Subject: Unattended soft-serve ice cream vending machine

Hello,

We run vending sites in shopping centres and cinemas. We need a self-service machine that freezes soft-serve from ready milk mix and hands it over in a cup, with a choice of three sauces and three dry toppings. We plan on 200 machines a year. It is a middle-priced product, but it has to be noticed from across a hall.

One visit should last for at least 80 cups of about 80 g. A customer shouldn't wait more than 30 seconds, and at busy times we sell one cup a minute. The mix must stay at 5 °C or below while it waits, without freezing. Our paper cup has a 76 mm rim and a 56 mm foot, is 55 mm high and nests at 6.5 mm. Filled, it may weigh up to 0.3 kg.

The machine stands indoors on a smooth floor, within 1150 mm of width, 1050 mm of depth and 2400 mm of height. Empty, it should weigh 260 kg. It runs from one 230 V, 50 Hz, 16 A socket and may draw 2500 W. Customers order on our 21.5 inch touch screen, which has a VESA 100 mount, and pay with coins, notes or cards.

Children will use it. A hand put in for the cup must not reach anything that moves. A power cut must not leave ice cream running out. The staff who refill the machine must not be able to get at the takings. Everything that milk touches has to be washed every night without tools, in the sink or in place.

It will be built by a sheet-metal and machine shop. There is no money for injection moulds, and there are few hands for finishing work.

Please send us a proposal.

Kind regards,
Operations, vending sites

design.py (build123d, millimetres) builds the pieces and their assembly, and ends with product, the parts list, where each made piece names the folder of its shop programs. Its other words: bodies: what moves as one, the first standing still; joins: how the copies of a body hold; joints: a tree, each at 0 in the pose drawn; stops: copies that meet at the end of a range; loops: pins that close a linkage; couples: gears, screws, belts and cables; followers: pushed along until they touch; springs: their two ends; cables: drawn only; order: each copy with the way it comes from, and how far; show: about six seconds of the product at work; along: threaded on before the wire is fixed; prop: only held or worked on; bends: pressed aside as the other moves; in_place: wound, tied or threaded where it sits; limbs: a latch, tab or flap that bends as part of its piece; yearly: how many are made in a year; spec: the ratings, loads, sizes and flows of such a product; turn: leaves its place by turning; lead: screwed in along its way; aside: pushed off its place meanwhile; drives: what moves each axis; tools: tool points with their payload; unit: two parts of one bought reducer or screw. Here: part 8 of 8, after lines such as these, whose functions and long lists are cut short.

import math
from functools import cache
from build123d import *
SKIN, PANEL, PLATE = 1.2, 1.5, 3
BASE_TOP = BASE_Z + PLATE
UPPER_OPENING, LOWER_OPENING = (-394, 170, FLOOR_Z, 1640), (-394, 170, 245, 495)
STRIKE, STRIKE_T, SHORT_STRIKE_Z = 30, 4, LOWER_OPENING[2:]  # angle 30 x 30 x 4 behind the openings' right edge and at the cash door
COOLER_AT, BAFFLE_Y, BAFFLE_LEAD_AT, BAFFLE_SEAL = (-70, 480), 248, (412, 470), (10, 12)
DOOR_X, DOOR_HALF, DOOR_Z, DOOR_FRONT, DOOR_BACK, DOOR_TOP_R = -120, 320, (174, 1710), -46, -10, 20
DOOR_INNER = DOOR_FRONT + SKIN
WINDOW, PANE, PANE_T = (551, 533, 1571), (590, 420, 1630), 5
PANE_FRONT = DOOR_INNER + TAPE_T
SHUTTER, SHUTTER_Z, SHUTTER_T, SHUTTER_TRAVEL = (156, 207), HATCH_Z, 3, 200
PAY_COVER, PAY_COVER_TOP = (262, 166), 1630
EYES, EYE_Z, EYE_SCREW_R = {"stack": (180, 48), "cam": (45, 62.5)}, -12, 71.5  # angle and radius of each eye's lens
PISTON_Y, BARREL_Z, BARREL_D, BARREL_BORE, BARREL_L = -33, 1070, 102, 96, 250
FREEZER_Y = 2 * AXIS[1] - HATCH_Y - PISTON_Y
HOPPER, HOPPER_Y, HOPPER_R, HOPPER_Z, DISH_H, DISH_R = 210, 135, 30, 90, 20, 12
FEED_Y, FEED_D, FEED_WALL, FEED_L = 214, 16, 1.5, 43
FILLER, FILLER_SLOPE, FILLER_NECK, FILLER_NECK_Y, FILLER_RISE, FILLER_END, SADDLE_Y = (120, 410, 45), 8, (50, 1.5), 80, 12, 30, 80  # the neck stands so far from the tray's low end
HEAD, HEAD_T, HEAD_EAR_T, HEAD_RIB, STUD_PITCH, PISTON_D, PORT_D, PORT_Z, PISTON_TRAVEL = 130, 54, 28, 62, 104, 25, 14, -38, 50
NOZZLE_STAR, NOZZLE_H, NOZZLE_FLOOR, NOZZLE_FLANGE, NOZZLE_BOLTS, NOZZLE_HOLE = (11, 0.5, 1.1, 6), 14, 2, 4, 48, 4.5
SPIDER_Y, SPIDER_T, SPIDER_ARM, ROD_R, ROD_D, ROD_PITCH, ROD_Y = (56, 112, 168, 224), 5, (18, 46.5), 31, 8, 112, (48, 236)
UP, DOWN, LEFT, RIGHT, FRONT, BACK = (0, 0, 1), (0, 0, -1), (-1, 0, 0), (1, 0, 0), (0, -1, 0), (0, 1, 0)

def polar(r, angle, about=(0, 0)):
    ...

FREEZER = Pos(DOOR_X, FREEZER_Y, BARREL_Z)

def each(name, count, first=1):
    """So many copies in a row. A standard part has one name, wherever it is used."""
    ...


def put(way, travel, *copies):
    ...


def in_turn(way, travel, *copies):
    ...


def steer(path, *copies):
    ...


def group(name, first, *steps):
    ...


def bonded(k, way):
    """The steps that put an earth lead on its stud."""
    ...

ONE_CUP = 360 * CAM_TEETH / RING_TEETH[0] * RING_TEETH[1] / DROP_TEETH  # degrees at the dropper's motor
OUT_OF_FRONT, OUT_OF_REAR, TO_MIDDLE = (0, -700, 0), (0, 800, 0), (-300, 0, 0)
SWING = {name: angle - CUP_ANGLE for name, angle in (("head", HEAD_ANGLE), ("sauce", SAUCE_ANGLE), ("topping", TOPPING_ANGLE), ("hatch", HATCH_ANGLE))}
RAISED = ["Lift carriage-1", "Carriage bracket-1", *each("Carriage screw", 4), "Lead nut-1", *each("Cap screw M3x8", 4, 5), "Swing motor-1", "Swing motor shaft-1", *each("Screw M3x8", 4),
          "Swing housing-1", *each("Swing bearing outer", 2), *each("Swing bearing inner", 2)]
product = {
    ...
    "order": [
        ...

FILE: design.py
        put(BACK, 20, *each("Hinge fixed leaf", 3, 4)),
        put(UP, 60, "Roof-1"),
        *[steer([(0, 0, 20), OUT_OF_FRONT], copy) for copy in ("Sill stand-1", "Sill-1")],
        put(BACK, 20, *each("Wall grommet", 4), "Baffle grommet-1", "Baffle seal-1"),
        put(UP, 20, *each("Baffle grommet", 4)[1:]),
        steer([(0, 0, -100), TO_MIDDLE, OUT_OF_FRONT], "Coin grommet-1"),
        *bonded(1, BACK),
        *[put(DOWN, 100, f"Castor fork-{k}", f"Castor wheel-{k}") for k in (1, 2, 3, 4)],
        put(DOWN, 20, *each("Bolt M6x16", 16)),
        *[steer([(0, 0, 200), *way], *each("Castor nut", 16)[4 * k:4 * k + 4]) for k, way in enumerate(([OUT_OF_FRONT], [OUT_OF_REAR], [TO_MIDDLE, OUT_OF_FRONT], [OUT_OF_REAR]))],
        *[{**steer([(0, 0, 100), (x, 0, 0), (0, 0, 75), OUT_OF_FRONT], f"{name}-{k}"), "turn": {"at": [0, BAFFLE_Y, BASE_TOP], "axis": LEFT, "angle": 25}}
          for name in ("Air filter", "Filter frame") for k, x in ((1, 50), (2, -200))],
        *[steer([(0, 0, 100), (x, y, 0), (0, 0, 100), OUT_OF_FRONT], *each("Filter screw", 2, first)) for first, x, y in ((1, 50, 40), (3, 50, 0), (5, -200, 40), (7, -200, 0))],
        group("condensing unit", ["Condenser-1", "Condenser fan-1", "Compressor-1", "Condenser pipes-1", "Pressure switch-1"],
              group("bypass", ["Bypass line-1"], put(RIGHT, 20, "Bypass valve-1"), put(DOWN, 20, "Liquid socket-1")), put(UP, 120, "@bypass")),
        steer([(0, 6, 0), (0, 0, 75), (0, 600, 0)], "@condensing unit"),
        put(DOWN, 30, *each("Condenser bolt", 4)),
        *[steer([(0, 0, 15), (x, 0, 0), (0, 0, 100), OUT_OF_REAR], *[f"Nyloc nut M8-{k}" for k in pair]) for x, pair in ((-30, (1, 4)), (30, (2, 3)))],

        *in_turn(FRONT, 30, "Payment backing-1", "Payment plate-1", "Payment ring-1", "Return button-1"),
        steer([(0, 50, 0), TO_MIDDLE, OUT_OF_FRONT], "Button nut-1"),

        steer([(0, 31, 0), (0, 0, -60), (0, 7, 0), (-250, 0, 0), OUT_OF_FRONT], "Note acceptor-1", "Card reader-1", "Coin acceptor-1"),
        steer([(0, 110, 0), TO_MIDDLE, OUT_OF_FRONT], *each("Nut M4", 12, 3)),
        group("pocket", ["Pocket wall-1"], put(DOWN, 20, "Pocket floor-1"), put(UP, 100, "Pocket hood-1"), put(FRONT, 20, "Pocket frame-1")),
        put(FRONT, 130, "@pocket"),
        put(FRONT, 20, *each("Screw M3x8", 4, 5)),
        steer([(0, 120, 0), TO_MIDDLE, OUT_OF_FRONT], *each("Nut M3", 4)),
        *[steer([(0, y, 0), TO_MIDDLE, OUT_OF_FRONT], copy) for y, copy in ((40, "Cup eye-1"), (20, "Sensor nut M8x1-5"), (-30, "Sensor nut M8x1-6"))],
        put(FRONT, 70, "Door switch-1"),
        steer([(0, 25, 0), (0, 0, -60), OUT_OF_FRONT], "Sensor nut M8x1-7"),
        put(FRONT, 50, "Sensor nut M8x1-8"),
        put(FRONT, 50, "Service key-1"),
        steer([(0, 40, 0), (0, 0, -60), OUT_OF_FRONT], "Lock nut-3"),

        group("dropper", ["Dropper housing-1"], put(UP, 40, "Drop ring-1"), put(UP, 40, *each("Drop cam", 4)),
              put(DOWN, 30, "Drop gearbox-1", "Drop motor-1", "Drop motor tags-1", "Drop motor shaft-1"), put(UP, 40, *each("Screw M3x6", 2)), put(UP, 40, "Drop pinion-1"),
              put(LEFT, 40, "Stack eye-1"), put((*polar(1, EYES["cam"][0]), 0), 40, "Cam eye-1"), put(DOWN, 10, *each("Eye screw", 2))),
        steer([(0, 0, 10), TO_MIDDLE, OUT_OF_FRONT], *each("Turret rest", 4)),
        steer([(0, 0, -40), TO_MIDDLE, OUT_OF_FRONT], *each("Screw M4x12", 4)),
        *[steer([(0, 0, -90), TO_MIDDLE, OUT_OF_FRONT], *copies) for copies in (
            ["@dropper"], each("Cap screw M3x10", 3, 9), ["Turret gearbox-1", "Turret motor-1", "Turret motor tags-1", "Turret motor shaft-1"], ["Turret switch-1"], ["Sensor nut M8x1-4"])],
        *[steer([(0, 0, 30), TO_MIDDLE, OUT_OF_FRONT], *copies) for copies in (each("Screw M3x6", 4, 3), ["Turret hub-1"])],
        put(BACK, 20, "Set screw M4x5-1"),
        group("turret", ["Turret base-1"], put(UP, 30, *each("Cup tube", 3)), put(UP, 70, "Turret top-1"), put(DOWN, 20, *each("Turret flag", 3))),
        steer([(0, 0, 20), (-350, 0, 0), OUT_OF_FRONT], "@turret"),
        steer([(0, 0, 330), TO_MIDDLE, OUT_OF_FRONT], *each("Turret screw", 3)),
        *[steer([(0, -100, 0), TO_MIDDLE, OUT_OF_FRONT], f"Sauce pump-{k}", f"Sauce pump rotor-{k}") for k in (1, 2, 3)],
        steer([(0, -100, 0), TO_MIDDLE, OUT_OF_FRONT], *each("Pump screw", 6)),
        steer([(0, 0, 80), (0, -200, 0), (0, 0, 130), TO_MIDDLE, OUT_OF_FRONT], *each("Sauce bottle", 3)),

        group("freezer", ["Barrel-1"], put(FRONT, 360, "Evaporator-1"), put(BACK, 30, "Barrel cap-1"), put(DOWN, 30, "Drain tube-1"), put(UP, 30, "Feed tube-1"), put(UP, 30, "Hopper floor-1"),
              put(UP, 30, "Hopper wall-1"), put(UP, 230, "Hopper coil-1"), put(FRONT, 30, "Freezer face-1"), put(BACK, 280, *each("Probe well", 2), "Switch well-1"), put(BACK, 100, "Freezer back-1"),
              put(RIGHT, 150, "Freezer shell-1"), put(LEFT, 150, "Freezer shell-2"), group("deck", ["Hopper deck-1"], put(UP, 10, *each("Hopper stud", 2))), put(UP, 30, "@deck"),
              put(FRONT, 30, *each("Actuator lug", 2), *each("Freezer door stud", 4), *each("Tray stud", 4)), {"put": ["Foam-1"], "in_place": "poured"}, put(BACK, 30, "Shaft bush-1")),
        put(FRONT, 700, "@freezer"),
        put(FRONT, 60, *each("Freezer bolt", 4)),
        put(BACK, 25, *each("Nyloc nut M8", 4, 5)),
        put(BACK, 250, "Reducer case-1", "Reducer wheel-1", "Reducer worm-1"),
        *[steer([(0, 20, 0), (x, 0, 0), OUT_OF_REAR], *[copies[k] for k in pair])
          for copies in (each("Reducer washer", 4), each("Bolt M6x16", 4, 17)) for x, pair in ((-60, (0, 3)), (70, (1, 2)))],
        steer([(0, 0, -50), (0, 250, 0)], "Beater motor-1", "Beater motor cowl-1", "Beater motor shaft-1"),
        put(UP, 20, *each("Bolt M6x16", 4, 21)),
        group("liquid side", ["Liquid tee-1"], put(DOWN, 20, "Liquid line-1"), put(FRONT, 20, "Liquid socket-2"), put(LEFT, 20, "Liquid branch-1"), put(UP, 20, "Liquid nipple-1"),
              put(UP, 20, *each("Solenoid valve", 2)), put(UP, 20, "Liquid nipple-2", "Hopper feed-1"), put(UP, 20, *each("Expansion valve", 2))),
        put(BACK, 200, "@liquid side"),
        put(BACK, 60, *each("Screw M4x10", 4, 7)),
        group("suction side", ["Suction tee-1"], put(LEFT, 20, "Barrel suction-1"), put(RIGHT, 20, "Suction line-1"), put(FRONT, 20, *each("Suction socket", 2)),
              put(UP, 20, "Hopper suction-1"), put(UP, 20, "Pressure regulator-1")),
        put(BACK, 200, "@suction side"),
        steer([(0, 0, 60), (0, 250, 0)], *each("Valve bulb", 2)),
        {"put": ["Lagging-1"], "in_place": "wound"},
        *in_turn(RIGHT, 20, *each("Suction clip", 2), "Screw M4x10-11", "Screw M4x10-12"),
        *in_turn(LEFT, 15, "Liquid clip-1", "Screw M4x10-13"),
        steer([(0, 85, 0), (0, 0, 20)], "Hopper probe-1"),
        steer([(0, 85, 0), (0, 0, 80)], "Barrel probe-1"),
        steer([(0, 280, 0), (0, 0, 20)], "Freezer door switch-1"),
        steer([(0, 0, 9), OUT_OF_FRONT], "Leak tray-1"),
        group("drive shaft", ["Drive shaft-1"], put(BACK, 130, "Boot seal-1")),
        put(FRONT, 400, "@drive shaft"),
        group("beater", ["Beater core-1"], put(BACK, 20, "Beater hub-1"), *in_turn(FRONT, 250, *each("Beater spider", 4)[::-1]),
              *[{**put(FRONT, 260, rod), "lead": ROD_PITCH, "at": tuple(FREEZER.position)} for rod in each("Beater rod", 2)], put(RIGHT, 60, "Beater flight-1"), put(LEFT, 60, "Beater flight-2"),
              put(BACK, 260, *each("Scraper", 2))),
        put(FRONT, 300, "@beater"),
        group("freezer door", ["Freezer door-1"], put(BACK, 15, "Freezer door seal-1", "Freezer door magnet-1"), put(DOWN, 20, "Nozzle seal-1", *each("Nozzle stud", 2)), put(DOWN, 20, "Nozzle-1"),
              put(DOWN, 20, *each("Knurled nut M4", 2)),
              group("piston", ["Piston-1"], put(DOWN, 90, *each("Piston seal", 2))), put(UP, 160, "@piston")),
        put(FRONT, 80, "@freezer door"),
        put(FRONT, 30, *each("Stud nut", 4)),
        group("actuator", ["Valve actuator-1", "Valve actuator rod-1"], put(DOWN, 180, "Valve spring-1"), put(DOWN, 40, "Spring seat-1"), put(FRONT, 20, "Spring seat screw-1")),
        steer([(0, 0, 25), (0, -100, 0)], "@actuator"),
        put(RIGHT, 70, "Actuator bolt-1", "Piston screw-1"),
        put(LEFT, 20, "Actuator nut-1"),
        group("air tube", ["Air tube-1"], put(DOWN, 15, "Air tube seal-1")),
        steer([(0, 0, 255), (0, -330, 0), (0, 0, -60), OUT_OF_FRONT], "@air tube"),
        group("hopper top", ["Hopper bridge-1"], put(UP, 20, "Agitator gland-1", *each("Hopper stud", 2, 3)), put(UP, 20, "Agitator seal-1"), put(DOWN, 50, "Agitator shaft-1"), put(DOWN, 20, "Agitator paddle-1"),
              put(DOWN, 25, "Level probe-1", "Full probe-1"), put(UP, 25, *each("Stainless nut M8x1", 2))),
        steer([(0, 0, 226), (0, -330, 0), (0, 0, -60), OUT_OF_FRONT], "@hopper top"),
        put(UP, 20, *each("Knurled nut M4", 2, 3)),
        group("agitator drive", ["Agitator stand-1"], put(UP, 30, "Agitator motor-1", "Agitator motor shaft-1"), put(DOWN, 15, *each("Gear motor screw", 3)), put(DOWN, 30, "Agitator coupling-1"),
              put(FRONT, 15, "Set screw M4x6-1"), put(DOWN, 25, "Motor plug-1"), put(UP, 25, "Stainless nut M8x1-3")),
        steer([(0, 0, 40), OUT_OF_FRONT], "@agitator drive"),
        put(UP, 20, *each("Knurled nut M4", 2, 5), *each("Lead socket", 3)),
        put(FRONT, 40, "Paddle screw-1"),

        group("lift", ["Mast-1"], put(UP, 20, "Lift plate-1"), put(LEFT, 30, "Lift motor shelf-1"), put(UP, 30, "Column bush-1", "Screw cup-1"), put(UP, 20, *each("Bush screw", 4)[2:], "Lift stop-1"),
              put(LEFT, 20, "Lift rail-1", "Lift carriage-1"), {**put(LEFT, 20, *each("Cap screw M3x10", 8)[:2]), "aside": {"Lift carriage-1": [0, 0, 100]}},
              put(LEFT, 20, *each("Cap screw M3x10", 8)[2:]), put(RIGHT, 40, *each("Lift switch", 2)), put(RIGHT, 30, *each("Sensor nut M8x1", 2)),
              group("carriage", ["Carriage bracket-1"], put(DOWN, 40, "Swing motor-1", "Swing motor shaft-1"), put(UP, 20, *each("Screw M3x8", 4)), put(UP, 40, "Swing housing-1"),
                    *[put(UP, 30, f"Swing bearing outer-{k}", f"Swing bearing inner-{k}") for k in (1, 2)], put(DOWN, 20, "Lead nut-1"), put(DOWN, 15, *each("Cap screw M3x8", 4, 5))),
              put(LEFT, 130, "@carriage"), put(LEFT, 15, *each("Carriage screw", 4)), put(DOWN, 420, "Lift motor-1", "Lift motor stator-1", "Lift brake-1", "Lead screw-1"),
              *[{**steer([(0, 0, 12), (0, y, 0)], *[f"Cap screw M3x8-{k}" for k in pair]), "aside": dict.fromkeys(RAISED, [0, 0, 100])} for y, pair in ((-80, (1, 2)), (80, (3, 4)))],
              put(UP, 400, "Column-1"), put(UP, 20, *each("Bush screw", 2)),
              *[steer([(0, 0, 20), (0, y, 0)], *[f"Cap screw M3x8-{k + 8}" for k in pair]) for y, pair in ((80, (1, 2)), (-80, (3, 4)))],
              put(LEFT, 30, "Column set screw-1"), put(LEFT, 30, "Swing switch-1"), put(LEFT, 30, "Sensor nut M8x1-3")),
        steer([(0, 0, 460), (-30, 0, 0), OUT_OF_FRONT], "@lift"),
        steer([(0, 0, 250), (-20, 0, 0), OUT_OF_FRONT], *each("Lift plate screw", 4)),
        put(UP, 40, "Arm hub-1"),
        put(BACK, 50, "Hub pin-1"),
        steer([(0, 0, 60), TO_MIDDLE, OUT_OF_FRONT], "Arm-1"),
        put(UP, 20, *each("Arm screw", 4)),
        steer([(0, 0, 70), (0, 30, 0), (0, 0, 200), OUT_OF_FRONT], "Drip pan-1"),

        group("toppings", ["Topping tray-1"], put(UP, 10, *each("Weld nut M4", 2)), put(LEFT, 10, "Weld nut M4-3", "Weld nut M4-4"), put(RIGHT, 10, "Weld nut M4-5", "Weld nut M4-6"),
              *[put(BACK, 30, f"Auger motor-{k}", f"Auger motor shaft-{k}") for k in (1, 2, 3)], put(FRONT, 15, *each("Gear motor screw", 9, 4)),
              *[step for k in (1, 2, 3) for step in (group(f"auger {k}", [f"Auger hub-{k}"], put(FRONT, 30, f"Auger coil-{k}")), put(FRONT, 30, f"@auger {k}"))],
              put(UP, 15, *each("Set screw M4x6", 3, 2)),
              *[step for k in (1, 2, 3) for step in (
                  group(f"box {k}", [f"Topping back-{k}"], put(UP, 10, f"Weld nut M4-{k + 6}"), put(FRONT, 40, f"Topping trough-{k}"), put(FRONT, 20, f"Topping front-{k}"), put(FRONT, 60, f"Topping spout-{k}"),
                        put(FRONT, 20, f"Spout weir-{k}")),
                  put(FRONT, 160, f"@box {k}"))],
              put(DOWN, 15, *each("Thumb screw M4x8", 3)), put(UP, 20, *each("Topping lid", 3)),
              group("funnel", ["Funnel side-1"], put(BACK, 20, "Left funnel slope-1", "Right funnel slope-1"), put(BACK, 20, "Funnel side-2"), put(BACK, 20, "Sauce bracket-1"), put(UP, 25, *each("Sauce nozzle", 3)), put(DOWN, 15, *each("Stainless nut M8x1", 3, 4))),
              put(DOWN, 30, "@funnel"), put(DOWN, 15, *each("Thumb screw M4x8", 2, 4))),
        put(FRONT, 400, "@toppings"),
        steer([(0, -15, 0), (0, 0, 250), OUT_OF_FRONT], *each("Tray nut", 4)),
        *[steer([(0, 0, 320), (0, -150, 0), (x, 0, 0), OUT_OF_FRONT], f"Cup stack-{k}") for k, x in ((1, -150), (2, -280))],
        steer([(0, 0, 60), (-200, 0, 0), OUT_OF_FRONT], "Cup-1"),
        group("cowl", ["Cowl half-1"], put(LEFT, 20, "Cowl half-2")),
        put(FRONT, 400, "@cowl"),
        *[steer([(x, 0, 0), OUT_OF_FRONT], *[f"Thumb screw M4x8-{k + 5}" for k in pair]) for x, pair in ((15, (1, 2)), (-15, (3, 4)))],
        group("filler", ["Filler tray-1"], put(DOWN, 30, "Filler neck-1", "Filler saddle-1"), put(DOWN, 30, "Hopper lid-1")),
        steer([(0, 0, 40), OUT_OF_FRONT], "@filler"),
        put(tuple(Vector(FRONT).rotate(Axis.X, -FILLER_SLOPE)), FILLER[1] + 20, "Filler cover-1"),

        group("electrics", ["Electrical plate-1"], put(FRONT, 20, *each("Board standoff", 6), *each("Clinch nut M4", 9, 7)), put(BACK, 20, *each("Board post", 4)),
              put(BACK, 20, "DIN rail-1", "Mains filter-1", "Earth tag-1", "Inverter-1", "Control board-1"), put(BACK, 20, "Supply 24 V-1", "Supply 24 V cover-1"), put(BACK, 20, "Supply 12 V-1", "Supply 12 V cover-1"),
              put(BACK, 10, "Earth washer-1"), put(FRONT, 10, *each("Supply washer", 4)),
              put(BACK, 20, *each("Screw M4x6", 4), "Earth screw-1", *each("Screw M4x8", 4), *each("Screw M3x6", 6, 7)), put(FRONT, 15, *each("Supply 24 V screw", 4), *each("Supply 12 V screw", 4)),
              put(BACK, 20, "Breaker-1", "Contactor-1", "Terminal block-1")),
        put(BACK, 250, "@electrics"),
        put(BACK, 20, *each("Screw M4x10", 6)),
        put(BACK, 30, "Mains inlet-1"),
        put(BACK, 20, *each("Mains inlet screw", 2)),
        steer([(0, -30, 0), (0, 0, 60), OUT_OF_REAR], *each("Nut M3", 2, 5)),

        group("header", ["Header band-1"], put(UP, 10, *each("Header nut", 4)), put(FRONT, 20, "Header face-1"), put(UP, 20, "Crest angle-1"),
              group("sign", ["Sign panel-1"], *in_turn(FRONT, 30, "Sign frame-1", "Outer sign ring-1", "Middle sign ring-1", "Inner sign ring-1"), put(FRONT, 30, *each("Medallion", 2)), put(FRONT, 20, *each("Heart", 2))),
              put(BACK, 90, "@sign"), put(FRONT, 20, *each("Neon bed", 3), "Sundae-1"), put(FRONT, 20, *each("Pink neon bar", 2), "Blue neon bar-1"),
              *in_turn(FRONT, 20, "Swirl-1", "Small cone-1", "Spoon-1", "Small star-1", "Cherry-1"),
              group("crest", ["Cloud-1"], *in_turn(FRONT, 30, "Wave-1", "Upper script board-1", "Lower script board-1", "Star-1", "Star face-1")),
              put(UP, 60, "@crest"), put(BACK, 15, *each("Screw M4x10", 4, 22))),
        put(UP, 30, "@header"),
        steer([(0, 0, -100), OUT_OF_FRONT], *each("Header bolt", 3)),
        steer([(0, 0, -25), (-250, 0, 0), (0, 0, -80), OUT_OF_FRONT], "Header bolt-4"),
        steer([(0, 0, -100), OUT_OF_FRONT], "Roof grommet-1"),
        group("light box", ["Light box-1"], put(UP, 1420, "Side lamp-1"), put(DOWN, 30, "Light cap-1"), put(UP, 30, "Light cap-2"),
              put(DOWN, 40, "Light tube-1"), put(UP, 40, "Light tube-2"), put(RIGHT, 20, *each("Light flange", 2))),
        put(LEFT, 60, "@light box"),
        steer([(100, 0, 0), (0, 0, 50), OUT_OF_FRONT], "Light screw-1", "Light screw-2"),
        steer([(30, 0, 0), OUT_OF_REAR], "Light screw-3", "Light screw-4"),
        steer([(30, 0, 0), OUT_OF_REAR], "Header grommet-1"),
        group("header back", ["Header back-1"], put(DOWN, 10, *each("Clinch nut M4", 3, 16)), put(FRONT, 20, "Header lamp-1")),
        put(BACK, 40, "@header back"),
        put(UP, 15, *each("Screw M4x8", 3, 5)),

        steer([(0, 0, 20), TO_MIDDLE, OUT_OF_FRONT], "Cash box-1"),
        group("cash door", ["Cash door-1"], put(LEFT, 20, *each("Cash door leaf", 2)), put(LEFT, 40, "Cash lock-1", "Cash lock plug-1"), *in_turn(RIGHT, 30, "Lock nut-5", "Cash lock cam-1", "Nut M4-15")),
        {**steer([(-2, 15, 0), (-125, 0, 0), OUT_OF_FRONT], "@cash door"), "turn": {"at": [PAY_COVER[0], PANEL + STRIKE, 0], "axis": UP, "angle": 10}},
        steer([(0, 0, 80), (-150, 0, 0), OUT_OF_FRONT], "Hinge pin-7", "Hinge pin-8"),
        put(RIGHT, 60, "Hatch eye-1"),
        put(LEFT, 20, "Hatch eye nut-1"),
        put(RIGHT, 50, "Hatch eye nut-2"),

        group("door", ["Door face-1"], put(FRONT, 20, *each("Clinch stud M4", 4, 13), "Bond stud-3"), put(BACK, 40, *each("Door stile", 2)), put(BACK, 40, *each("Door rail", 2)), put(LEFT, 20, *each("Rod lug", 6)), put(UP, 20, "Stay post-1"),
              put(BACK, 40, "Lock rim-1"), put(BACK, 40, "Hinge rim-1"), put(LEFT, 20, *each("Hinge door leaf", 3)), *bonded(3, BACK), steer([(0, 0, 23), (0, 40, 0)], "Rail grommet-1"),
              *[{**steer([(-25, 2.5, 0), (0, 100, 0)], copy), "turn": {"at": [DOOR_X + PANE[0] / 2, y, 0], "axis": DOWN, "angle": 5}} for copy, y in (("Glazing tape-1", DOOR_INNER), ("Window-1", PANE_FRONT))],
              put(BACK, 40, *each("Pane retainer", 4)), put(RIGHT, 15, *each("Retainer screw", 6, 5)), put(LEFT, 15, *each("Retainer screw", 6, 11)),
              group("screen", ["Screen back-1"], put(FRONT, 20, "Screen band-1"), put(FRONT, 60, "Screen-1", "Screen glass-1"),
                    group("bezel", ["Bezel rim-1"], put(FRONT, 15, "Bezel face-1"), put(BACK, 15, "Speaker-1")), put(FRONT, 40, "@bezel")),
              put(FRONT, 30, "@screen"), put(BACK, 20, *each("Screw M4x10", 4, 18), "Screen grommet-1"),
              put(FRONT, 30, "Cone rim-1", "Badge-1", "Valance bar-1"), put(FRONT, 30, "Cone face-1", "Badge disc-1", "Valance-1"), put(FRONT, 20, "Long cone bar-1", "Middle cone bar-1", "Short cone bar-1"),
              group("shutter", ["Shutter-1"], put(BACK, 20, "Shutter rack-1", "Hood-1"), put(BACK, 20, *each("Rack flag", 2)), put(UP, 20, "Hood roof-1")), put(BACK, 40, "@shutter"), put(BACK, 40, *each("Shutter guide", 2)),
              put(BACK, 20, *each("Guide dowel", 4)), put(BACK, 40, "Door ledge-1"),
              *[steer([(x, 0, 0), (0, 60, 0)], *each("Retainer screw", 2, first)) for first, x in ((1, 25), (3, -35))], put(BACK, 40, "Ledge wiper-1"),
              group("shutter drive", ["Shutter bridge-1"], put(BACK, 30, "Shutter gearbox-1", "Shutter motor-1", "Shutter motor tags-1", "Shutter motor shaft-1"), put(FRONT, 15, *each("Screw M3x6", 4, 13)),
                    put(FRONT, 20, "Shutter pinion-1", "Rack guide-1"), put(BACK, 40, "Screw M4x12-5", *each("Shutter switch", 2)), put(BACK, 40, *each("Sensor nut M8x1", 2, 9))),
              put(BACK, 40, "@shutter drive"), put(BACK, 15, *each("Bridge washer", 4)), put(BACK, 15, *each("Nut M4", 4, 20)),
              put(LEFT, 30, *each("Lock hook", 3)), put(UP, 1460, "Lock rod-1"), put(BACK, 30, "Lock nut-4"), put(UP, 70, "Lock-1", "Lock plug-1"), put(BACK, 15, "Set screw M4x5-2"),
              put(BACK, 20, "Door edge light-1"), put(BACK, 20, "Door gasket-1"), put(BACK, 20, "Cross gasket-1")),
        {**steer([(-15, 0, 0), OUT_OF_FRONT], "@door"), "turn": {"at": [UPPER_OPENING[1], PANEL + STRIKE_T, 0], "axis": UP, "angle": 2}},
        put(UP, 80, *each("Hinge pin", 3)),
        # The stay, and later the rear locks' cams, go on with their door open.
        put(UP, 20, "Door stay-1"),
        put(UP, 20, *each("Stay screw", 2)),
        group("rear cover", ["Rear cover-1"], put(BACK, 20, "Bond stud-2", *each("Cover hinge leaf", 3)), *[put(BACK, 40, f"Cover lock-{k}", f"Cover lock plug-{k}") for k in (1, 2)],
              put(FRONT, 30, *each("Lock nut", 2)), *bonded(2, FRONT), put(FRONT, 30, "Bay fan-1", "Bay fan rotor-1", "Bay fan leads-1"), put(BACK, 20, *each("Screw M4x10", 4, 14)),
              *[steer([(0, -7, 0), (x, 0, 0), (0, -30, 0)], *[f"Nut M4-{k + 15}" for k in pair]) for x, pair in ((-20, (1, 4)), (20, (2, 3)))]),
        put(BACK, 60, "@rear cover"),
        put(UP, 80, *each("Hinge pin", 3, 4)),
        put(FRONT, 20, *each("Cover lock cam", 2)),
        put(FRONT, 20, *each("Nut M4", 2)),
    ],
    "show": [
        {"move": {"lift": 230, "beater": 360, "agitator": 180}, "seconds": 0.7},
        {"move": {"cup drop": ONE_CUP, "beater": 600, "agitator": 300}, "seconds": 0.7},
        {"move": {"swing": SWING["head"], "turret": 120, "beater": 1080, "agitator": 540}, "seconds": 1},
        {"move": {"draw valve": PISTON_TRAVEL, "lift": 190, "beater": 1440, "agitator": 720}, "seconds": 0.8},
        {"move": {"draw valve": 0, "swing": SWING["sauce"], "pump 2": 360}, "seconds": 0.7},
        {"move": {"swing": SWING["topping"], "auger 2": 360}, "seconds": 0.5},
        {"move": {"lift": 0}, "seconds": 0.6},
        {"move": {"swing": SWING["hatch"]}, "seconds": 0.4},
        {"move": {"shutter": SHUTTER_TRAVEL}, "seconds": 0.8},
        {"light": True, "seconds": 0.5},
    ],
    "spec": {
        "size": [None, None, 2160], "grams": 260000, "volts": 230, "watts": 2500,
        "mates": [["Screen back-1", "VESA 100"]],
        "flows": [{"of": "ice cream", "bar": 0.5, "in": [DOOR_X, FREEZER_Y + FEED_Y, BARREL_Z + HOPPER_Z + 70], "out": [DOOR_X, FREEZER_Y + PISTON_Y, BARREL_Z - HEAD / 2 - NOZZLE_H + 1],
                   "open": {"draw valve": PISTON_TRAVEL}, "shut": {"draw valve": 0}, "bore": 4}],
    },
}
